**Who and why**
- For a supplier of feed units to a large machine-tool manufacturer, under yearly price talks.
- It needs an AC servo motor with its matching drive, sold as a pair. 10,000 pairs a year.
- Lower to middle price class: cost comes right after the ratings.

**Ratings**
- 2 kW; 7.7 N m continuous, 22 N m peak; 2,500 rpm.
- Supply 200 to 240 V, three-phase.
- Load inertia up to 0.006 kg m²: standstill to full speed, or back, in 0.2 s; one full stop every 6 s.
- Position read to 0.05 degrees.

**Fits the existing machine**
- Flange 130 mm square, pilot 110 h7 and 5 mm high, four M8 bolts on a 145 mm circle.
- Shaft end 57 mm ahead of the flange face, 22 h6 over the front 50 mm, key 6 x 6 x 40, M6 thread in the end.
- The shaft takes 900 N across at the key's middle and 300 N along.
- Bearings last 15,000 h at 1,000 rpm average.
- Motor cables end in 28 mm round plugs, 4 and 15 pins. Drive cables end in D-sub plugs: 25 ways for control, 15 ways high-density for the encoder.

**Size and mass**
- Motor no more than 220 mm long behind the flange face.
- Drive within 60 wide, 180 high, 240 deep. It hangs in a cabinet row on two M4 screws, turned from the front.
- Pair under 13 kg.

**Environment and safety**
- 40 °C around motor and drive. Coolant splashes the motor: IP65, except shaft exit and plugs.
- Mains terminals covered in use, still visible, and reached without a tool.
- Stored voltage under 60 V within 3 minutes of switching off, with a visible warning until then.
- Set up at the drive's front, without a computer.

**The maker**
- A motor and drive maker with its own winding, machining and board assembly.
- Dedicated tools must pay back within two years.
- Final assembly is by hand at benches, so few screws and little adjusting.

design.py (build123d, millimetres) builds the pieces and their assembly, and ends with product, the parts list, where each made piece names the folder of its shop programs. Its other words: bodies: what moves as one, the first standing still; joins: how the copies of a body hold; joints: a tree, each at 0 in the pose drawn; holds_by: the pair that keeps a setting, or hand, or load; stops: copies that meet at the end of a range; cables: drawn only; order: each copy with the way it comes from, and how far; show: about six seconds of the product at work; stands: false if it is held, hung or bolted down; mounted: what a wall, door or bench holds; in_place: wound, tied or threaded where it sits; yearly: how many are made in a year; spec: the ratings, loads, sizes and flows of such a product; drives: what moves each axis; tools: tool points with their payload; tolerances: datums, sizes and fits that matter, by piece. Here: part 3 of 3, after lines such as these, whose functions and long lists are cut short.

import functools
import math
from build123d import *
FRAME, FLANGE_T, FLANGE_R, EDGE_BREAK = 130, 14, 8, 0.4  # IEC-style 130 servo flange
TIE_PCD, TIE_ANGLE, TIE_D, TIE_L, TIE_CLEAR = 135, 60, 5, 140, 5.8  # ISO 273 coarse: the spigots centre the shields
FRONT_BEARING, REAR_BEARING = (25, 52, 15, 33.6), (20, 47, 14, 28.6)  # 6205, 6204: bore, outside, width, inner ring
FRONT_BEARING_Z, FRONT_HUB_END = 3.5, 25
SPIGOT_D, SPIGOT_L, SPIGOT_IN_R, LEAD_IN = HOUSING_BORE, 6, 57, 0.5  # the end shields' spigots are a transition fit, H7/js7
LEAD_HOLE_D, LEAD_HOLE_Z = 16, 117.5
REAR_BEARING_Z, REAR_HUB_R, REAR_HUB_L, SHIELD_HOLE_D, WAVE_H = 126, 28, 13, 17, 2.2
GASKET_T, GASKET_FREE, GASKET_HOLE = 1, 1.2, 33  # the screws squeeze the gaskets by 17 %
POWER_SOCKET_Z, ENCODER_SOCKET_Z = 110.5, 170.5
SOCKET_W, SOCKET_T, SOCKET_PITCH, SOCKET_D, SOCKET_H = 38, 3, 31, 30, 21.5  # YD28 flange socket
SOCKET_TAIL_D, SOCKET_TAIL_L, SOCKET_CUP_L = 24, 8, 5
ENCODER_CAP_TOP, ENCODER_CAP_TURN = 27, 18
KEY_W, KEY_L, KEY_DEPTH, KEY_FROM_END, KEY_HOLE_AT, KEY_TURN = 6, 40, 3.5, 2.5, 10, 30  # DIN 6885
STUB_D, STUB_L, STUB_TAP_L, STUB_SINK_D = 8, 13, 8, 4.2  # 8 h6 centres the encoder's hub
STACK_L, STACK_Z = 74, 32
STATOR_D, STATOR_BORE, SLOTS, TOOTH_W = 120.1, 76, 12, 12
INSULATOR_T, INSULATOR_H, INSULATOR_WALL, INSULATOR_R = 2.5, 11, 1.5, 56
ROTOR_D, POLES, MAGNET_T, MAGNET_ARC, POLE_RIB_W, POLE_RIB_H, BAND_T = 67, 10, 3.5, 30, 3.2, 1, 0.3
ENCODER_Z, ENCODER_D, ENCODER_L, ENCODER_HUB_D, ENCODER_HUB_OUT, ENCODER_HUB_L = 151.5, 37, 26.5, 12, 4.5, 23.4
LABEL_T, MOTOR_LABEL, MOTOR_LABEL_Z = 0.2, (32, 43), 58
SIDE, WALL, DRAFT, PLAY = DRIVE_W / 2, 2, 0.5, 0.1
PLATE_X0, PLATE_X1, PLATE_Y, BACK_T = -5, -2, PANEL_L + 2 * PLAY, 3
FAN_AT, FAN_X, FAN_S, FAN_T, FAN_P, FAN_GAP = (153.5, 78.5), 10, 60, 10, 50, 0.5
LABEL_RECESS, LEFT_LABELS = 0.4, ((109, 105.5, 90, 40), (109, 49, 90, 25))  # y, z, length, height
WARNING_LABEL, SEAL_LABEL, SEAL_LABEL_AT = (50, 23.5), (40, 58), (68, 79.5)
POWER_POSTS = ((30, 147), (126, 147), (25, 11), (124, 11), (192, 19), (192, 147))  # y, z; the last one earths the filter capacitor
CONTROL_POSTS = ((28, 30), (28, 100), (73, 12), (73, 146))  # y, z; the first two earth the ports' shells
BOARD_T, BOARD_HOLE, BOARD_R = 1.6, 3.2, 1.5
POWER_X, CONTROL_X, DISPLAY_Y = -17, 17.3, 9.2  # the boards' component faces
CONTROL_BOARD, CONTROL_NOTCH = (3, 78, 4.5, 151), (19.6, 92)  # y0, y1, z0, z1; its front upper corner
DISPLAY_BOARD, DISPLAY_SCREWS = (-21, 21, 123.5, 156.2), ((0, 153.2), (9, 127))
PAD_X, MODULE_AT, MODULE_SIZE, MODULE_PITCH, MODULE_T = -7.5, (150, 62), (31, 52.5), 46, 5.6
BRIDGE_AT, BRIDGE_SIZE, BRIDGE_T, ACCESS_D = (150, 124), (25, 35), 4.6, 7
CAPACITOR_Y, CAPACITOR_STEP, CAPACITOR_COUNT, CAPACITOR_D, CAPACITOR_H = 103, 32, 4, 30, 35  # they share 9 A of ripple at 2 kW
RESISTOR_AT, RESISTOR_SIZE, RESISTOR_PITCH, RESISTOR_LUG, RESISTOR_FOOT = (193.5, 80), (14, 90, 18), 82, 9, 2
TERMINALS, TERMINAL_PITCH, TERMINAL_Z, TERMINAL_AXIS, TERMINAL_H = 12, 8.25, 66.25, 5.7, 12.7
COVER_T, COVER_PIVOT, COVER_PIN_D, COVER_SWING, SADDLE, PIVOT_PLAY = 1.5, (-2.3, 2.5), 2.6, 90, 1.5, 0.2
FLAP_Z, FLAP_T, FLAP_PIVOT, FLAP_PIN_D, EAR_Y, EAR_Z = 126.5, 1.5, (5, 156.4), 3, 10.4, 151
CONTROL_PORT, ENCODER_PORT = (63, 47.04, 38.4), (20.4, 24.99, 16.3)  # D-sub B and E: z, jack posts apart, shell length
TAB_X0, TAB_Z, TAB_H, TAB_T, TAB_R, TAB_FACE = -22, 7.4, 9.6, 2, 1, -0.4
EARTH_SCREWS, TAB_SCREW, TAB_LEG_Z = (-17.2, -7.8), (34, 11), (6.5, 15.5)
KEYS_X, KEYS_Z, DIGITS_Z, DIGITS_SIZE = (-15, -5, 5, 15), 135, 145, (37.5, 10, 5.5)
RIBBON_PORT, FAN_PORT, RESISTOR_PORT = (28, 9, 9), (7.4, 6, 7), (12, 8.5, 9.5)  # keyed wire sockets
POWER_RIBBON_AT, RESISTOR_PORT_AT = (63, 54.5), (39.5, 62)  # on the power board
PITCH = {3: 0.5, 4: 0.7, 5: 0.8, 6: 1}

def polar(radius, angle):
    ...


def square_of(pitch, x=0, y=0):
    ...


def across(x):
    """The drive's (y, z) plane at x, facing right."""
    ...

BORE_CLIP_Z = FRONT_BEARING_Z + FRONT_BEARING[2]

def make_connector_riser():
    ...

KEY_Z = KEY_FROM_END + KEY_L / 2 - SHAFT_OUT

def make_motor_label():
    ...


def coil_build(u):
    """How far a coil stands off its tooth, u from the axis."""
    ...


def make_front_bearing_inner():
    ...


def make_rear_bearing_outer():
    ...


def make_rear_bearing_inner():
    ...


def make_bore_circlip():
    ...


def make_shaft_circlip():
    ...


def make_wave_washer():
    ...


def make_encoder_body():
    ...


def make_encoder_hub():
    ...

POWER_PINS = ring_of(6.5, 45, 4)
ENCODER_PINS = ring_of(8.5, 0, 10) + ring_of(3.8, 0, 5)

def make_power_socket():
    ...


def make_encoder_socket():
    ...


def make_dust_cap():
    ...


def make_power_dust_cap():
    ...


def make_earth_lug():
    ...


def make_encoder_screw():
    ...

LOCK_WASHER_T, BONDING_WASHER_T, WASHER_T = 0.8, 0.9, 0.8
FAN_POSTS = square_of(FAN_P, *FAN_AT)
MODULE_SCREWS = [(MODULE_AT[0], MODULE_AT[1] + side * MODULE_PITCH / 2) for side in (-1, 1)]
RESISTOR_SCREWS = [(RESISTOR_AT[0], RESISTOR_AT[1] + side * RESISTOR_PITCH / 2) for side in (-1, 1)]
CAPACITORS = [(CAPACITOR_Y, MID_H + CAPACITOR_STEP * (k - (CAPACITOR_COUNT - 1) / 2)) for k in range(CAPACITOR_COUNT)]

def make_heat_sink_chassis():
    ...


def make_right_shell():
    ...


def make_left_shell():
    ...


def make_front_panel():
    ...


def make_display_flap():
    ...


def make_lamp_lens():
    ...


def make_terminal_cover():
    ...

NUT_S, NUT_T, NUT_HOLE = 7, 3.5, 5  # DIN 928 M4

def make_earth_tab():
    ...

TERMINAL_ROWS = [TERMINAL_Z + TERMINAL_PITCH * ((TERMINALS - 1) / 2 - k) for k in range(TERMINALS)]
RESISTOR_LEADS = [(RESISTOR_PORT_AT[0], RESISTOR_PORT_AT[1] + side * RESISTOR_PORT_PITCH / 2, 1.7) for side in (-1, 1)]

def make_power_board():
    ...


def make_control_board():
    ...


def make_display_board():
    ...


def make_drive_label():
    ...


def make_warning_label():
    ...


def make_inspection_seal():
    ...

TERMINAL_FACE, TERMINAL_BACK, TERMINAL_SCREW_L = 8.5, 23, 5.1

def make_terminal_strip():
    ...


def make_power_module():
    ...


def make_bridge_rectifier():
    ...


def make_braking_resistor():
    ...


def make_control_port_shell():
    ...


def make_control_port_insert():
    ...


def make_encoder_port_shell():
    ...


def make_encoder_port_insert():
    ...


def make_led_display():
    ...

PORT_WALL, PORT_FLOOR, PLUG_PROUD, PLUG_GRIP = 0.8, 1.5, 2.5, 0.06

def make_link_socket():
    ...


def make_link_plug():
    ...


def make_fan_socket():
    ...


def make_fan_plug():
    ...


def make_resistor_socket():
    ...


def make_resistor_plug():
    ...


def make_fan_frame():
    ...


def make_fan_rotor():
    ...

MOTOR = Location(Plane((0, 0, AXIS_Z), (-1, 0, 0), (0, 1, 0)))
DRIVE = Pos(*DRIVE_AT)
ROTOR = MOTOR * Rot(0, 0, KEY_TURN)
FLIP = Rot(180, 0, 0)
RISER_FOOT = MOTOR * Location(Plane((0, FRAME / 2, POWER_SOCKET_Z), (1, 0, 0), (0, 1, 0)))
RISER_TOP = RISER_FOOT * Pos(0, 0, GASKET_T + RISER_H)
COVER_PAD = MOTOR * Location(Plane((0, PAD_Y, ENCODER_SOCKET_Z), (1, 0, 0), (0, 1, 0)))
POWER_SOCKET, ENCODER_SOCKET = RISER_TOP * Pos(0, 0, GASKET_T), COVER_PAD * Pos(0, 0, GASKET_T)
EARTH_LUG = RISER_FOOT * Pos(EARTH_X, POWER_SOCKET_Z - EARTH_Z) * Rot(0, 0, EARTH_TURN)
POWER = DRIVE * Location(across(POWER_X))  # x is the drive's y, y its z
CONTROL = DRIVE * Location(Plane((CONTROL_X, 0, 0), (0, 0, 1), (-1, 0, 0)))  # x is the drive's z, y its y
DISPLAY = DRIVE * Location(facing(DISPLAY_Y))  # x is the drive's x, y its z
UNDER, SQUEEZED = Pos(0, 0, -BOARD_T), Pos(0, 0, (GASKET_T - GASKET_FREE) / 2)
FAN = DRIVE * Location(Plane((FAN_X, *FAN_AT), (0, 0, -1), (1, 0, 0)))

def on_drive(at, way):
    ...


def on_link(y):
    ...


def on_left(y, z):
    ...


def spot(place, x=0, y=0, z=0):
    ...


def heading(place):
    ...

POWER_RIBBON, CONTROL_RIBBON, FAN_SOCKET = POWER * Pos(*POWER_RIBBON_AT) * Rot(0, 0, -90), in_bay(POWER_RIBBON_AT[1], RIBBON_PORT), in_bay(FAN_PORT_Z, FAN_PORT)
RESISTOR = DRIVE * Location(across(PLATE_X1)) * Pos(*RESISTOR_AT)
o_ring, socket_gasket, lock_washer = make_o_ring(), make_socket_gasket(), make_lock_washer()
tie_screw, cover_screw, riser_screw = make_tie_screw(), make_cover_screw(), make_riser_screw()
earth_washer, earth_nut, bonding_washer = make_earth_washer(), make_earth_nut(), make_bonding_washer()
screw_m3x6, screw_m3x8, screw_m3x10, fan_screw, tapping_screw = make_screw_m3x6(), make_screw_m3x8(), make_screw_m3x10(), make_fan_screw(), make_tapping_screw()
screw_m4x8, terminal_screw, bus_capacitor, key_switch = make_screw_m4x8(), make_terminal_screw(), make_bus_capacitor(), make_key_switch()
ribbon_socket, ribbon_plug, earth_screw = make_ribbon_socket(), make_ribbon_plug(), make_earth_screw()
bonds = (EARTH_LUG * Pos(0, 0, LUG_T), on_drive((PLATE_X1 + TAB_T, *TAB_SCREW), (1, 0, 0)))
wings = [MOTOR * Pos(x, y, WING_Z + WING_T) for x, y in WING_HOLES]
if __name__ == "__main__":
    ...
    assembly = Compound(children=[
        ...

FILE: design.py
        ROTOR * Pos(0, 0, FRONT_BEARING_Z) * make_front_bearing_inner(),  # Front bearing inner-1
        MOTOR * Pos(0, 0, BORE_CLIP_Z) * make_bore_circlip(),  # Bore circlip-1
        ROTOR * Pos(0, 0, FRONT_BEARING_Z) * FLIP * make_shaft_circlip(),  # Shaft circlip-1
        MOTOR * Pos(0, 0, REAR_BEARING_Z) * make_rear_bearing_outer(),  # Rear bearing outer-1
        ROTOR * Pos(0, 0, REAR_BEARING_Z) * make_rear_bearing_inner(),  # Rear bearing inner-1
        MOTOR * Pos(0, 0, REAR_BEARING_Z + REAR_BEARING[2]) * make_wave_washer(),  # Wave washer-1
        MOTOR * Pos(0, 0, ENCODER_Z) * make_encoder_body(),  # Encoder body-1
        ROTOR * Pos(0, 0, ENCODER_Z) * make_encoder_hub(),  # Encoder hub-1
        ROTOR * Pos(0, 0, ENCODER_Z + ENCODER_HUB_L) * lock_washer,  # Encoder washer-1
        ROTOR * Pos(0, 0, ENCODER_Z + ENCODER_HUB_L + LOCK_WASHER_T) * make_encoder_screw(),  # Encoder screw-1
        EARTH_LUG * make_earth_lug(),  # Earth lug-1
        RISER_FOOT * Pos(0, 0, GASKET_T) * make_connector_riser(),  # Connector riser-1
        *[place * SQUEEZED * socket_gasket for place in (RISER_FOOT, RISER_TOP, COVER_PAD)],  # Socket gasket
        POWER_SOCKET * make_power_socket(),  # Power socket-1
        ENCODER_SOCKET * make_encoder_socket(),  # Encoder socket-1
        POWER_SOCKET * Rot(0, 0, 180) * make_power_dust_cap(),  # Power dust cap-1
        ENCODER_SOCKET * Rot(0, 0, 180 + ENCODER_CAP_TURN) * make_dust_cap(),  # Dust cap-1
        *[place * Pos(x, y, SOCKET_T) * lock_washer for place in (POWER_SOCKET, ENCODER_SOCKET) for x, y in square_of(SOCKET_PITCH)],  # Lock washer
        *[POWER_SOCKET * Pos(x, y, SOCKET_T + LOCK_WASHER_T) * riser_screw for x, y in square_of(SOCKET_PITCH)],  # Riser screw
        *[ENCODER_SOCKET * Pos(x, y, SOCKET_T + LOCK_WASHER_T) * screw_m3x10 for x, y in square_of(SOCKET_PITCH)],  # Socket screw
        *[place * lock_washer for place in wings],  # Wing washer
        *[place * Pos(0, 0, LOCK_WASHER_T) * screw_m3x6 for place in wings],  # Wing screw
        MOTOR * Location(Plane((0, FRAME / 2, MOTOR_LABEL_Z), (1, 0, 0), (0, 1, 0))) * make_motor_label(),  # Motor label-1
        DRIVE * make_heat_sink_chassis(),  # Heat sink chassis-1
        DRIVE * make_left_shell(),  # Left shell-1
        DRIVE * make_right_shell(),  # Right shell-1
        DRIVE * make_front_panel(),  # Front panel-1
        DRIVE * make_display_flap(),  # Display flap-1
        DRIVE * make_terminal_cover(),  # Terminal cover-1
        DRIVE * make_lamp_lens(),  # Lamp lens-1
        DRIVE * make_earth_tab(),  # Earth tab-1
        *[DRIVE * Location(Plane((x, TAB_FACE + TAB_T, TAB_Z), (1, 0, 0), (0, 1, 0))) * earth_nut for x in EARTH_SCREWS],  # Earth nut
        *[place * bonding_washer for place in bonds],  # Bonding washer
        *[place * Pos(0, 0, BONDING_WASHER_T) * screw_m4x8 for place in bonds],  # Bonding screw
        *[on_drive((x, TAB_FACE, TAB_Z), (0, -1, 0)) * earth_washer for x in EARTH_SCREWS],  # Earth washer
        *[on_drive((x, TAB_FACE - WASHER_T, TAB_Z), (0, -1, 0)) * bonding_washer for x in EARTH_SCREWS],  # Earth spring washer
        *[on_drive((x, TAB_FACE - WASHER_T - BONDING_WASHER_T, TAB_Z), (0, -1, 0)) * earth_screw for x in EARTH_SCREWS],  # Earth screw
        POWER * UNDER * make_power_board(),  # Power board-1
        POWER * make_terminal_strip(),  # Terminal strip-1
        *[on_drive((POWER_X + TERMINAL_AXIS, TERMINAL_FACE, z), (0, -1, 0)) * terminal_screw for z in TERMINAL_ROWS],  # Terminal screw
        POWER * Pos(*MODULE_AT) * make_power_module(),  # Power module-1
        POWER * Pos(*BRIDGE_AT) * make_bridge_rectifier(),  # Bridge rectifier-1
        *[POWER * Pos(*at) * bus_capacitor for at in CAPACITORS],  # Bus capacitor
        *[on_drive((PAD_X - thick, *at), (-1, 0, 0)) * screw_m3x10 for at, thick in ((MODULE_SCREWS[0], MODULE_T), (MODULE_SCREWS[1], MODULE_T), (BRIDGE_AT, BRIDGE_T))],  # Module screw
        *[POWER * Pos(*at) * UNDER * FLIP * screw_m3x6 for at in POWER_POSTS],  # Power board screw
        CONTROL * UNDER * make_control_board(),  # Control board-1
        CONTROL * Pos(CONTROL_PORT[0], 0) * make_control_port_shell(),  # Control port shell-1
        CONTROL * Pos(CONTROL_PORT[0], 0) * make_control_port_insert(),  # Control port insert-1
        CONTROL * Pos(ENCODER_PORT[0], 0) * make_encoder_port_shell(),  # Encoder port shell-1
        CONTROL * Pos(ENCODER_PORT[0], 0) * make_encoder_port_insert(),  # Encoder port insert-1
        *[CONTROL * Pos(z, y) * UNDER * FLIP * screw_m3x6 for y, z in CONTROL_POSTS],  # Control board screw
        DISPLAY * UNDER * make_display_board(),  # Display board-1
        DISPLAY * Pos(0, DIGITS_Z) * make_led_display(),  # LED display-1
        *[DISPLAY * Pos(x, KEYS_Z) * key_switch for x in KEYS_X],  # Key switch
        *[DISPLAY * Pos(*at) * UNDER * FLIP * tapping_screw for at in DISPLAY_SCREWS],  # Tapping screw
        POWER_RIBBON * ribbon_socket,  # Ribbon socket-1
        CONTROL_RIBBON * ribbon_socket,  # Angled ribbon socket-1
        *[place * ribbon_plug for place in (POWER_RIBBON, CONTROL_RIBBON)],  # Ribbon plug
        on_link(DISPLAY_Y + BOARD_T) * make_link_socket(),  # Link socket-1
        on_link(CONTROL_NOTCH[0]) * make_link_plug(),  # Link plug-1
        FAN_SOCKET * make_fan_socket(),  # Fan socket-1
        FAN_SOCKET * make_fan_plug(),  # Fan plug-1
        POWER * Pos(*RESISTOR_PORT_AT) * Rot(0, 0, 90) * make_resistor_socket(),  # Resistor socket-1
        POWER * Pos(*RESISTOR_PORT_AT) * Rot(0, 0, 90) * make_resistor_plug(),  # Resistor plug-1
        FAN * make_fan_frame(),  # Fan frame-1
        FAN * make_fan_rotor(),  # Fan rotor-1
        *[on_drive((FAN_X + FAN_T, *at), (1, 0, 0)) * fan_screw for at in FAN_POSTS],  # Fan screw
        RESISTOR * make_braking_resistor(),  # Braking resistor-1
        *[on_drive((PLATE_X1 + RESISTOR_FOOT, *at), (1, 0, 0)) * screw_m3x8 for at in RESISTOR_SCREWS],  # Resistor screw
        on_left(*LEFT_LABELS[0][:2]) * make_drive_label(),  # Drive label-1
        on_left(*LEFT_LABELS[1][:2]) * make_warning_label(),  # Warning label-1
        DRIVE * Location(across(SIDE)) * Pos(*SEAL_LABEL_AT) * make_inspection_seal(),  # Inspection seal-1
    ])


# ---------------------------------------------------------------- the product
def copies(name, count):
    return [f"{name}-{k + 1}" for k in range(count)]


def made(folder, material, finish, **more):
    return {"folder": folder, "material": material, "finish": finish, **more}


def bought(name, material, finish, grams, **more):
    return {"bought": name, "material": material, "finish": finish, "grams": grams, **more}


def thread(male, d, start, end):
    return {"male": male, "d": d, "pitch": PITCH[d], "from": list(start), "to": list(end)}


def put(names, way, travel, **more):
    return {"put": [names] if isinstance(names, str) else names, "from": way, "travel": travel, **more}


def lead(d, finish, *points):
    return {"d": d, "finish": finish, "through": [["frame", *p] for p in points]}


COIL_MIDDLE = 46


def coil_end(tooth, radius=COIL_MIDDLE, rise=0):
    """A point on a coil's rear head; the teeth count from the motor's left, upward."""
    return spot(MOTOR, *polar(radius, (tooth + 0.5) * 360 / SLOTS), STACK_Z + STACK_L + INSULATOR_T + coil_build(COIL_MIDDLE) + rise)


def jumper(a, b, radius, rise, finish):
    """A link between two coils, laid round on the rear coil heads."""
    steps = range(a, b + 1) if b > a else range(a, b - 1, -1)
    return lead(1.8, finish, [coil_end(a, radius)], *[[coil_end(k + (0.3 if b > a else -0.3) * ((k == a) - (k == b)), radius, rise)] for k in steps], [coil_end(b, radius)])


def power_lead(socket_pin, finish, *start, loop, aside=0, above=0):
    """A lead of 1 mm2 that takes a turn round the inside of the riser on its way to a cup of the power socket."""
    (x, y), cup = POWER_PINS[socket_pin], -SOCKET_TAIL_L - SOCKET_CUP_L
    turn = [[spot(POWER_SOCKET, *polar(radius + aside, angle), z + above)] for radius, angle, z in loop]
    return lead(2, finish, *start, *turn, [spot(POWER_SOCKET, x - 1.5, y - 1.5, cup - 4.5)], [spot(POWER_SOCKET, x, y, cup), UP])


def phase_lead(tooth, socket_pin, finish):
    """From a coil's rear head up through the grommet."""
    x, y = (math.copysign(1.1, v) for v in POWER_PINS[socket_pin])
    z = LEAD_HOLE_Z + 2 - y
    rise = [[coil_end(tooth)], [coil_end(tooth, COIL_MIDDLE + 0.5, 4)], [spot(MOTOR, 3 * x, 50, z + 1)], [spot(MOTOR, x, 57, z)], [spot(MOTOR, x, 66, z - 1)]]
    return power_lead(socket_pin, finish, *rise, loop=PHASE_LOOP, aside=-y, above=-x)


UP, DOWN, FRONT, REAR, LEFT, RIGHT = [0, 0, 1], [0, 0, -1], [0, -1, 0], [0, 1, 0], [-1, 0, 0], [1, 0, 0]
COILS, LINERS, WEDGES, MAGNETS = copies("Coil", SLOTS), copies("Slot liner", SLOTS), copies("Slot wedge", SLOTS), copies("Magnet", POLES)
TERMINAL_SCREWS, LINK_ROWS = copies("Terminal screw", TERMINALS), TERMINAL_ROWS[6:8]
PHASE_LOOP = ((12, -40, -20), (13, 20, -18), (13, 80, -17), (13, 140, -17), (12, 200, -17.5))  # radius, angle, height from the socket's flange
EARTH_LOOP = ((13, 40, -22.3), (13, -10, -22.8), (13, -60, -22.8), (13, -105, -22), (11, -135, -21.5))
ENCODER_LOOP = ((ENCODER_D / 2, 130), (25, 165), (30, 210), (31, 255), (31, 300), (31, 345), (30, 30), (31, 68))  # radius, angle
RIBBON_FOLD = ((0, 68), (1, 77), (7, 82), (12.5, 75))  # x, y: slack to draw its plug in the bay
FAN_ROUTE = ((19.8, 112, 82), (20, 103, 82), (19.8, 94, 81.5), (15, 78, 78))  # over the capacitors
RESISTOR_ROUTE = ((193.5, 22), (188, 10), (175, 8.5), (130, 8.5), (100, 9.5), (84, 18), (76, 32), (54, 44))  # y, z: under the fins
M3_LOCK = "spring lock washer M3, DIN 127 B, 3.1 x 6.2 x 0.8"
ENCODER = "incremental encoder 37 x 26.5, blind hollow shaft 8, winged mount with arc slots, 2500 lines with U V W, 5 V"
FAN_NAME = "axial fan 60 x 60 x 10 with brushless motor and sleeved lead, 12 V 1.9 W, 30 m3/h"
STRIP = "barrier terminal strip for the mains inlet and the outputs, 12 poles at 8.25, right-angle pins, M3 clamps, 300 V 25 A"
CONTROL_DSUB, ENCODER_DSUB = "D-sub socket, 25 ways, right-angle, with 4-40 jack posts", "high-density D-sub socket, 15 ways, right-angle, with 4-40 jack posts"
POWER_PARTS = ["Power module-1", "Bridge rectifier-1", *copies("Bus capacitor", CAPACITOR_COUNT), "Ribbon socket-1", "Resistor socket-1"]
CONTROL_PARTS = ["Angled ribbon socket-1", "Link plug-1", "Fan socket-1"]

DISPLAY_PARTS = ["LED display-1", *copies("Key switch", len(KEYS_X))]
PLUGGED = [("Ribbon plug-1", "Ribbon socket-1"), ("Ribbon plug-2", "Angled ribbon socket-1"), ("Link plug-1", "Link socket-1"), ("Fan plug-1", "Fan socket-1"), ("Resistor plug-1", "Resistor socket-1")]

product = {
    "name": "AC servo motor, 130 mm flange, 2 kW, with its 220 V drive",
    "yearly": 10000,
    "pieces": {
        "Front flange": made("front_flange", "aluminium A380", "aluminium", inside="black paint"),  # painted black, with its machined face and pilot left bright
        "Housing": made("housing", "aluminium 6063-T6", "black paint"),
        "Rear shield": made("rear_shield", "aluminium A380", "black paint"),
        "Encoder cover": made("encoder_cover", "aluminium A380", "black paint"),
        "Connector riser": made("connector_riser", "aluminium A380", "black paint"),
        "Shaft": made("shaft", "steel C45", "bright steel"),
        "End insulator": made("end_insulator", "PBT-GF30 V0", "white plastic"),
        "Slot liner": made("slot_liner", "PET", "white plastic", flexible=True),
        "Slot wedge": made("slot_wedge", "PET", "white plastic"),
        "Cover gasket": made("cover_gasket", "rubber NBR", "black rubber"),
        "Socket gasket": made("socket_gasket", "rubber NBR", "black rubber"),
        "Motor label": made("motor_label", "PET", "white plastic"),
        "Heat sink chassis": made("heat_sink_chassis", "aluminium A380", "aluminium"),
        "Left shell": made("left_shell", "PC-ABS V0", "black plastic"),
        "Right shell": made("right_shell", "PC-ABS V0", "black plastic"),
        "Front panel": made("front_panel", "PC-ABS V0", "black plastic"),
        "Display flap": made("display_flap", "PC V0", "black plastic", flexible=True),  # darkly smoked: the digits shine through
        "Terminal cover": made("terminal_cover", "PC V0", "smoked clear", flexible=True),
        "Lamp lens": made("lamp_lens", "PC", "clear"),
        "Earth tab": made("earth_tab", "steel DC01", "zinc steel"),
        "Power board": made("power_board", "FR4", "green"),
        "Control board": made("control_board", "FR4", "green"),
        "Display board": made("display_board", "FR4", "green"),
        "Drive label": made("drive_label", "PET", "white plastic"),
        "Warning label": made("warning_label", "PET", "white plastic"),
        "Inspection seal": made("inspection_seal", "PET", "white plastic"),
        "Stator core": bought("stator lamination stack for the 130 frame, 12 slots, 120 x 76 x 74, M400-50A", "electrical steel", "grey steel", 2650),
        "Rotor core": bought("rotor lamination stack for the 130 frame, 10 poles, 67 x 30 x 74, M400-50A", "electrical steel", "grey steel", 1605),
        "Stator dowel": {"bought": "ISO2338 4x8"},
        "Lead grommet": bought("flanged rubber sleeve grommet for a 16 mm hole, 16 x 12 x 7", "rubber", "black rubber", 1.1),
        "Coil": bought("enamelled copper wire 0.9, two in hand, winding of 24 turns", "copper", "copper", 55),
        "Magnet": bought("NdFeB arc magnet N38SH, R37 x R33.5 x 74, 30 degrees", "neodymium", "nickel", 36),
        "Magnet band": bought("glass-fibre banding tape 0.3, resin-impregnated", "glass fibre", "#c9b877 plastic", 9),
        "Front bearing outer": {"bought": "BEARING 6205"},
        "Front bearing inner": {"bought": "BEARING 6205"},
        "Rear bearing outer": {"bought": "BEARING 6204"},
        "Rear bearing inner": {"bought": "BEARING 6204"},
        "Shaft seal": bought("rotary shaft seal 25 x 40 x 7, type A, nbr", "rubber", "black rubber", 11.8),
        "Bore circlip": bought("bore circlip DIN 472 52 x 2, groove 55 x 2.15", "spring steel", "blackened spring steel", 8.8, flexible=True),
        "Shaft circlip": bought("shaft circlip DIN 471 25 x 1.2, groove 23.9 x 1.3", "spring steel", "blackened spring steel", 1.8, flexible=True),
        "Wave washer": bought("wave spring washer for bearing 6204, 46.6 x 39.2 x 0.6, 90 N", "spring steel", "bright steel", 2.3, flexible=True),
        "O-ring": {"bought": "ORING 120x1.5"},
        "Key": bought("parallel key DIN6885 6 x 6 x 40 with jacking hole, steel C45", "steel", "bright steel", 10.7),
        "Encoder body": bought(ENCODER, "aluminium", "dark grey plastic", 38),
        "Encoder hub": bought(ENCODER, "stainless steel", "bright steel", 12),
        "Power socket": bought("YD28 flange socket, 4 pins, 500 V 25 A", "zinc", "black paint", 55),
        "Encoder socket": bought("YD28 flange socket, 15 pins, 250 V 5 A", "zinc", "black paint", 55),
        **{name: bought("tethered dust cap for YD28 sockets", "rubber", "black rubber", 10) for name in ("Power dust cap", "Dust cap")},
        "Earth lug": bought("crimp ring terminal M4, 1-2.5 mm2", "copper, tinned", "tin", 0.8),
        "Tie screw": bought("socket head cap screw M5 x 140, class 8.8", "steel", "zinc steel", 23.5, threads=[thread(True, TIE_D, (0, 0, 22 - TIE_L), (0, 0, -TIE_L))]),
        "Cover screw": {"bought": "ISO4762 M4x12", "finish": "zinc steel"},
        "Encoder screw": {"bought": "ISO4762 M3x16"},
        "Riser screw": {"bought": "ISO7045 M3x35", "finish": "zinc steel"},
        "Socket screw": {"bought": "ISO7045 M3x10", "finish": "zinc steel"},
        "Wing screw": {"bought": "ISO7045 M3x6"},
        **{name: bought(M3_LOCK, "zinc steel", "zinc steel", 0.11) for name in ("Lock washer", "Encoder washer", "Wing washer")},
        **{name: bought("spring lock washer M4, DIN 127 B, 4.1 x 7.6 x 0.9", "zinc steel", "zinc steel", 0.18) for name in ("Bonding washer", "Earth spring washer")},
        "Earth nut": bought("square weld nut DIN 928 M4", "steel", "zinc steel", 1, threads=[thread(False, 4, (0, 0, 0), (0, 0, NUT_T))]),
        "Bonding screw": {"bought": "ISO7045 M4x8"},
        "Earth screw": {"bought": "ISO7045 M4x10", "finish": "nickel"},
        "Earth washer": {"bought": "ISO7089 M4", "finish": "nickel"},
        "Module screw": {"bought": "ISO7045 M3x10"},
        "Power board screw": {"bought": "ISO7045 M3x6"},
        "Control board screw": {"bought": "ISO7045 M3x6"},
        "Fan screw": {"bought": "ISO7045 M3x16"},
        "Resistor screw": {"bought": "ISO7045 M3x8"},
        "Tapping screw": {"bought": "TAPPING 2.2x6.5"},
        "Terminal strip": bought(STRIP, "PA66", "black plastic", 42,
                                 threads=[thread(False, 3, (TERMINAL_FACE, z, TERMINAL_AXIS), (TERMINAL_FACE + TERMINAL_SCREW_L + 1, z, TERMINAL_AXIS)) for z in TERMINAL_ROWS]),
        "Terminal screw": bought("terminal screw M3 x 6 with captive square clamping plate", "steel", "nickel", 0.8, threads=[thread(True, 3, (0, 0, 0), (0, 0, -TERMINAL_SCREW_L))]),
        "Power module": bought("intelligent power module, six IGBTs, 600 V 50 A, with temperature output, 52.5 x 31", "epoxy", "black plastic", 21),
        "Bridge rectifier": bought("three-phase bridge rectifier, 1000 V 35 A, flat case", "epoxy", "black plastic", 10),
        "Bus capacitor": bought("snap-in electrolytic capacitor 470 uF 400 V, 2.5 A ripple, 30 x 35", "aluminium", "#2a2018 plastic", 40),
        "Braking resistor": bought("slim aluminium-clad wire-wound resistor 40 ohm 60 W with built-in thermal fuse for 400 V DC, 90 x 14 x 18", "aluminium", "aluminium", 48),
        "Control port shell": bought(CONTROL_DSUB, "steel", "nickel", 7),
        "Control port insert": bought(CONTROL_DSUB, "PBT", "black plastic", 9),
        "Encoder port shell": bought(ENCODER_DSUB, "steel", "nickel", 4),
        "Encoder port insert": bought(ENCODER_DSUB, "PBT", "black plastic", 5),
        "LED display": bought("five-digit seven-segment LED display, 0.28 inch, red, surface mount", "epoxy", "dark red plastic", 3),
        "Key switch": bought("tactile switch 6 x 6 x 7, surface mount, 1.6 N", "pa6", "grey plastic", 0.3),
        "Ribbon socket": bought("box header 2 x 8 at 2.54", "PBT", "black plastic", 1.8),
        "Angled ribbon socket": bought("box header 2 x 8 at 2.54, right-angle", "PBT", "black plastic", 2),
        "Ribbon plug": bought("keyed IDC ribbon plug 2 x 8 at 2.54", "PBT", "grey plastic", 1.6),
        "Link socket": bought("socket strip 1 x 6 at 2.54, surface mount", "PA66", "black plastic", 0.6),
        "Link plug": bought("pin header 1 x 6 at 2.54, right-angle", "PA66", "black plastic", 0.4),
        "Fan socket": bought("wire-to-board header, 2 ways at 2.5, right-angle", "PA66", "white plastic", 0.2),
        "Fan plug": bought("keyed crimp plug, 2 ways at 2.5", "PA66", "white plastic", 0.2),
        "Resistor socket": bought("wire-to-board header, 2 ways at 7.92, 10 A", "PA66", "white plastic", 0.7),
        "Resistor plug": bought("keyed crimp plug, 2 ways at 7.92, 10 A", "PA66", "white plastic", 0.7),
        "Fan frame": bought(FAN_NAME, "pbt, glass-filled", "black plastic", 17),
        "Fan rotor": bought(FAN_NAME, "pbt, glass-filled, on a steel ring magnet", "black plastic", 10),
    },
    "tolerances": {
        "Front flange": {"features": [{"at": [SPIGOT_D / 2, 0, FLANGE_T + SPIGOT_L / 2], "size": "js7"}]},
        "Rear shield": {"features": [{"at": [SPIGOT_D / 2, 0, -SPIGOT_L / 2], "size": "js7"}]},
        "Shaft": {"features": [{"at": [STUB_D / 2, 0, ENCODER_Z + STUB_L / 2], "size": "h6"}]},
    },
    "bodies": {
        "frame": ["Front flange-1"],
        "rotor": ["Shaft-1", "Key-1", "Rotor core-1", *MAGNETS, "Magnet band-1", "Front bearing inner-1", "Rear bearing inner-1", "Shaft circlip-1", "Encoder hub-1", "Encoder washer-1", "Encoder screw-1"],
        "fan wheel": ["Fan rotor-1"],
        "flap": ["Display flap-1"],
        "cover": ["Terminal cover-1"],
    },
    "joins": [
        ["Stator core-1", "Housing-1", "press"], ["Rotor core-1", "Shaft-1", "press"],  # both are shrink fits
        ["Stator dowel-1", "Housing-1", "press"], ["Lead grommet-1", "Housing-1", "press"], *[[nut, "Earth tab-1", "weld"] for nut in copies("Earth nut", 2)],
        *[[insulation, "Stator core-1", "glue"] for insulation in copies("End insulator", 2) + LINERS],  # impregnating varnish
        *[[wedge, liner, "glue"] for wedge, liner in zip(WEDGES, LINERS)],
        *[[coil, insulator, "tie"] for coil in COILS for insulator in copies("End insulator", 2)],  # wound round the tooth and varnished
        *[[magnet, "Rotor core-1", "glue"] for magnet in MAGNETS],
        *[["Magnet band-1", magnet, "glue"] for magnet in MAGNETS],
        ["Key-1", "Shaft-1", "press"], ["Front bearing inner-1", "Shaft-1", "press"], ["Rear bearing inner-1", "Shaft-1", "press"],
        ["Shaft seal-1", "Front flange-1", "press"], ["Power dust cap-1", "Power socket-1", "press"], ["Dust cap-1", "Encoder socket-1", "press"],
        ["Motor label-1", "Housing-1", "glue"], ["Drive label-1", "Left shell-1", "glue"], ["Warning label-1", "Left shell-1", "glue"], ["Inspection seal-1", "Right shell-1", "glue"],
        ["Left shell-1", "Heat sink chassis-1", "snap"], ["Right shell-1", "Heat sink chassis-1", "snap"],
        ["Front panel-1", "Left shell-1", "snap"], ["Front panel-1", "Right shell-1", "snap"], ["Lamp lens-1", "Front panel-1", "glue"],
        *[[part, "Power board-1", "solder"] for part in ("Terminal strip-1", *POWER_PARTS)],  # the capacitors are bedded in silicone too
        *[[part, "Control board-1", "solder"] for part in ("Control port insert-1", "Encoder port insert-1", *CONTROL_PARTS)],
        *[[part, "Display board-1", "solder"] for part in ("Link socket-1", *DISPLAY_PARTS)],
        *[[plug, socket, "press"] for plug, socket in PLUGGED],  # each plug has a friction latch
    ],
    "joints": [
        {"name": "shaft", "type": "hinge", "on": "frame", "moves": "rotor", "at": spot(MOTOR, z=FRONT_BEARING_Z + FRONT_BEARING[2] / 2), "axis": REAR},
        {"name": "fan", "type": "hinge", "on": "frame", "moves": "fan wheel", "at": spot(FAN), "axis": RIGHT},
        {"name": "display flap", "type": "hinge", "on": "frame", "moves": "flap", "at": spot(DRIVE, 0, *FLAP_PIVOT), "axis": LEFT, "range": [0, 90], "holds_by": ["Display flap-1", "Front panel-1"]},
        {"name": "terminal cover", "type": "hinge", "on": "frame", "moves": "cover", "at": spot(DRIVE, *COVER_PIVOT, TERMINAL_Z), "axis": UP, "range": [0, COVER_SWING], "holds_by": ["Terminal cover-1", "Front panel-1"]},
    ],
    "stops": [
        *[{"joint": "display flap", "at": at, "between": ["Display flap-1", "Front panel-1"]} for at in (0, 90)],
        *[{"joint": "terminal cover", "at": at, "between": ["Terminal cover-1", "Front panel-1"]} for at in (0, COVER_SWING)],
    ],
    "drives": [
        {"joint": "shaft", "by": ["Coil-1", "Magnet-1"], "rated": 7.7, "peak": 22, "speed": 15000, "brake": False},
        {"joint": "fan", "by": ["Fan frame-1", "Fan rotor-1"], "rated": 0.002, "peak": 0.004, "speed": 25200, "brake": False},
    ],
    "tools": [{"on": "Shaft-1", "at": spot(MOTOR, z=KEY_Z), "payload_kg": 5}],  # a pulley or coupling on the key; the mass is an estimate
    # Supply rails
    #   mains     200-240 V, three-phase, 10 A     L1 L2 L3 -> surge suppressors, bridge, inrush resistors and relay -> bus
    #   bus       310 V, 7 A, 1880 uF              power module (50 A), sensors (40 A) -> U V W -> power socket pins 2 3 4 -> coils, 7.5 A rated, 22 A peak, 31 A crest
    #                                              brake chopper -> B3, link to B2 -> resistor plug -> braking resistor and its thermal fuse, 9.5 A pulses at 380 V
    #                                              charge lamp and bleeders, 7 mA: under 60 V within 2.5 minutes, and the lamp is lit until then
    #   control   12 V, 0.83 A, from L1C L2C       0.57 A in all: gate rail 0.13, inrush relay 0.03, current sensors 0.03; by the ribbon, fan 0.16 and logic rail 0.22
    #   gate      15 V, 0.08 A, isolated           power module's drivers, opto-couplers, brake chopper, bus sensor, over-temperature trip at 100 C; it lights the lamp too
    #   logic     5 V, 0.45 A, and 3.3 V           processor; link header -> display board; CN3 -> encoder socket -> encoder, 0.15 A
    # A 16 A breaker ahead of L1 L2 L3 is the installer's; L1C has its fuse on the power board. The motor's earth returns to the earth tab,
    # and the cable screens reach it through the D-sub shells, the control board's two front screws and the chassis.
    # The stop button is the machine's: it opens the enable input on CN2 and a contactor ahead of L1 L2 L3.
    # The power and encoder cables between drive and motor are the installer's; both sockets are capped.
    "cables": [
        # the four power leads lie in a loop in the riser, so that the socket lifts 50 mm clear to be soldered
        *[phase_lead(*phase) for phase in ((1, 0, "red plastic"), (2, 3, "blue plastic"), (4, 1, "black plastic"))],
        power_lead(2, "green plastic", [spot(EARTH_LUG, 16, 0, 2), heading(EARTH_LUG)], loop=EARTH_LOOP),
        *[jumper(tooth, tooth + 1, COIL_MIDDLE, 1.2, "copper") for tooth in range(0, SLOTS, 2)],  # neighbouring coils are wound from one wire, in opposite senses
        jumper(0, -5, 43.5, 3.5, "red plastic"), jumper(3, 8, 43.5, 3.5, "blue plastic"), jumper(5, 10, 51, 5.5, "black plastic"),
        jumper(6, 9, 47.5, 4, "white plastic"), jumper(9, 11, 47.5, 4, "white plastic"),  # star point
        # the encoder's lead lies in a loop, long enough to be soldered to its socket outside the cover
        lead(5, "grey plastic", *[[spot(MOTOR, *polar(radius, angle), ENCODER_SOCKET_Z + 2)] for radius, angle in ENCODER_LOOP], [spot(ENCODER_SOCKET, 0, -ENCODER_PINS[-1][1], -SOCKET_TAIL_L - SOCKET_CUP_L), UP]),
        lead(1, "grey plastic", [spot(POWER_RIBBON, z=RIBBON_PORT[2] + PLUG_PROUD), RIGHT], *[[spot(DRIVE, x, y, POWER_RIBBON_AT[1])] for x, y in RIBBON_FOLD], [spot(CONTROL_RIBBON, z=RIBBON_PORT[2] + PLUG_PROUD), FRONT]),
        lead(2.5, "black plastic", [spot(DRIVE, FAN_X + FAN_T - 2, FAN_AT[0] - FAN_S / 2, FAN_ROUTE[0][2]), FRONT], *[[spot(DRIVE, *p)] for p in FAN_ROUTE], [spot(FAN_SOCKET, z=FAN_PORT[2] + PLUG_PROUD), FRONT]),
        lead(2, "black plastic", [spot(DRIVE, POWER_X + 2.5, TERMINAL_FACE - 1, LINK_ROWS[0]), LEFT], [spot(DRIVE, POWER_X - 4, TERMINAL_FACE - 2, sum(LINK_ROWS) / 2)],
             [spot(DRIVE, POWER_X + 2.5, TERMINAL_FACE - 1, LINK_ROWS[1]), RIGHT]),  # link from B2 to B3: it puts the built-in braking resistor on the chopper
        *[lead(2, "white plastic", [spot(RESISTOR, 0, RESISTOR_LUG - RESISTOR_SIZE[1] / 2, x - PLATE_X1), DOWN], *[[spot(DRIVE, x, y, z)] for y, z in RESISTOR_ROUTE],
               [spot(POWER, *pole[:2], RESISTOR_PORT[2] + PLUG_PROUD), LEFT]) for x, pole in zip((4, 6.5), RESISTOR_LEADS)],
    ],
    "order": [
        {"group": "stator", "steps": [
            {"put": ["Stator core-1"]}, put("End insulator-1", FRONT, 15), put("End insulator-2", REAR, 15), put(LINERS, FRONT, 90),
            {"put": COILS, "in_place": "wound"}, put(WEDGES, FRONT, 90), put("Housing-1", REAR, 110), put(["Stator dowel-1", "Lead grommet-1"], UP, 12),
            put("Earth lug-1", UP, 10), put("Bonding washer-1", UP, 10), put("Bonding screw-1", UP, 15)]},
        {"group": "armature", "steps": [
            {"put": ["Shaft-1"]}, put("Rotor core-1", REAR, 135), put(MAGNETS, REAR, 135), {"put": ["Magnet band-1"], "in_place": "wound"},
            put(["Rear bearing inner-1", "Rear bearing outer-1"], REAR, 45)]},
        {"put": ["Front flange-1"]},
        put(["Front bearing outer-1", "Front bearing inner-1"], REAR, 30), put("Bore circlip-1", REAR, 15), put("@armature", REAR, 90),
        put("Shaft circlip-1", FRONT, 70), put("Shaft seal-1", FRONT, 65), put("O-ring-1", REAR, 160), put("@stator", REAR, 160),
        {"group": "shield", "steps": [{"put": ["Rear shield-1"]}, put("O-ring-2", FRONT, 20), put("Wave washer-1", FRONT, 25)]},
        put("@shield", REAR, 50), put(copies("Tie screw", 4), FRONT, 150),  # tie and cover screws go in with thread-locker
        put("Socket gasket-1", UP, 10), put("Connector riser-1", UP, 10), put("Socket gasket-2", UP, 10), put("Power socket-1", UP, 20),  # soldered above the riser, then turned once as it is lowered
        # Phasing: the hub is screwed tight first. Direct current from U to V and W locks the rotor; the encoder's body is turned
        # in its slots until track U changes over, and the wing screws are tightened.
        put(["Encoder body-1", "Encoder hub-1"], REAR, 25), put(["Encoder washer-1", *copies("Wing washer", 2)], REAR, 25), put("Encoder screw-1", REAR, 25), put(copies("Wing screw", 2), REAR, 30),
        put("Cover gasket-1", REAR, 40), put("Encoder cover-1", REAR, 40), put(copies("Cover screw", 4), REAR, 55),
        put("Socket gasket-3", UP, 10), put("Encoder socket-1", UP, 20), put(copies("Lock washer", 8), UP, 30),
        put(copies("Riser screw", 4) + copies("Socket screw", 4), UP, 60), put(["Power dust cap-1", "Dust cap-1"], UP, 30),
        put("Key-1", [*(round(v, 3) for v in (polar(1, KEY_TURN)[1], 0, polar(1, KEY_TURN)[0]))], 10), put("Motor label-1", UP, 10),
        {"group": "power stage", "steps": [
            {"put": ["Power board-1"]}, put(POWER_PARTS, RIGHT, 10), put("Terminal strip-1", RIGHT, 10), put(TERMINAL_SCREWS, FRONT, 15)]},
        {"group": "controller", "steps": [
            {"put": ["Control board-1"]}, put(CONTROL_PARTS, LEFT, 10), put(["Control port insert-1", "Control port shell-1"], LEFT, 10),
            put(["Encoder port insert-1", "Encoder port shell-1"], LEFT, 10)]},
        {"group": "display", "steps": [
            {"put": ["Display board-1"]}, put(DISPLAY_PARTS, FRONT, 10), put("Link socket-1", REAR, 10)]},
        {"group": "front", "steps": [
            {"put": ["Front panel-1"]}, put("Lamp lens-1", FRONT, 20), put("@display", REAR, 25), put(copies("Tapping screw", 2), REAR, 25),
            put("Display flap-1", FRONT, 15), put("Terminal cover-1", FRONT, 15)]},
        {"group": "earthing", "steps": [{"put": ["Earth tab-1"]}, put(copies("Earth nut", 2), REAR, 10)]},
        {"group": "drive", "steps": [
            {"put": ["Heat sink chassis-1"]}, put("Braking resistor-1", RIGHT, 30), put(copies("Resistor screw", 2), RIGHT, 35),
            put(["Fan frame-1", "Fan rotor-1"], RIGHT, 25), put(copies("Fan screw", 4), RIGHT, 30), put("@earthing", RIGHT, 50), put("Bonding washer-2", RIGHT, 30), put("Bonding screw-2", RIGHT, 35),
            put("@power stage", LEFT, 50), put(copies("Module screw", 3) + copies("Power board screw", len(POWER_POSTS)), LEFT, 25),  # on thermal grease
            put(["Ribbon plug-1", "Resistor plug-1"], RIGHT, 45), put("@controller", RIGHT, 25), put(copies("Control board screw", len(CONTROL_POSTS)), RIGHT, 15),
            {"put": ["Ribbon plug-2", "Fan plug-1"], "path": [[0, 12, 0], [25, 0, 0]]},  # into the bay of the fixed board, then forward
            put("Left shell-1", LEFT, 30), put("Right shell-1", RIGHT, 30), put("@front", FRONT, 35),
            put(copies("Earth washer", 2), FRONT, 10), put(copies("Earth spring washer", 2), FRONT, 10), put(copies("Earth screw", 2), FRONT, 20),
            put(["Drive label-1", "Warning label-1"], LEFT, 10), put("Inspection seal-1", RIGHT, 10)]},
        put("@drive", LEFT, 60),
    ],
    "show": [
        {"move": {"display flap": 90, "terminal cover": 90}, "seconds": 1},
        {"move": {"terminal cover": 0}, "seconds": 0.6},
        {"move": {"shaft": 720, "fan": 1440}, "seconds": 2, "steady": True},
        {"move": {"shaft": 540, "fan": 2160}, "seconds": 1},
        {"move": {"shaft": 0, "fan": 3240, "display flap": 0}, "seconds": 1.6},
    ],
    "stands": False,
    "mounted": ["Front flange-1", "Heat sink chassis-1"],  # the motor by its flange, the drive by its back plate
    "spec": {
        "grams": 11500,
        "volts": 220, "watts": 2000,
        "mates": [["Front flange-1", "PCD 145"], ["Shaft-1", "M6"]],
        "loads": [{"joint": "shaft", "newton_metres": 22}, {"on": "Shaft-1", "newtons": 900, "way": DOWN, "at": spot(MOTOR, z=KEY_Z)}],
    },
}
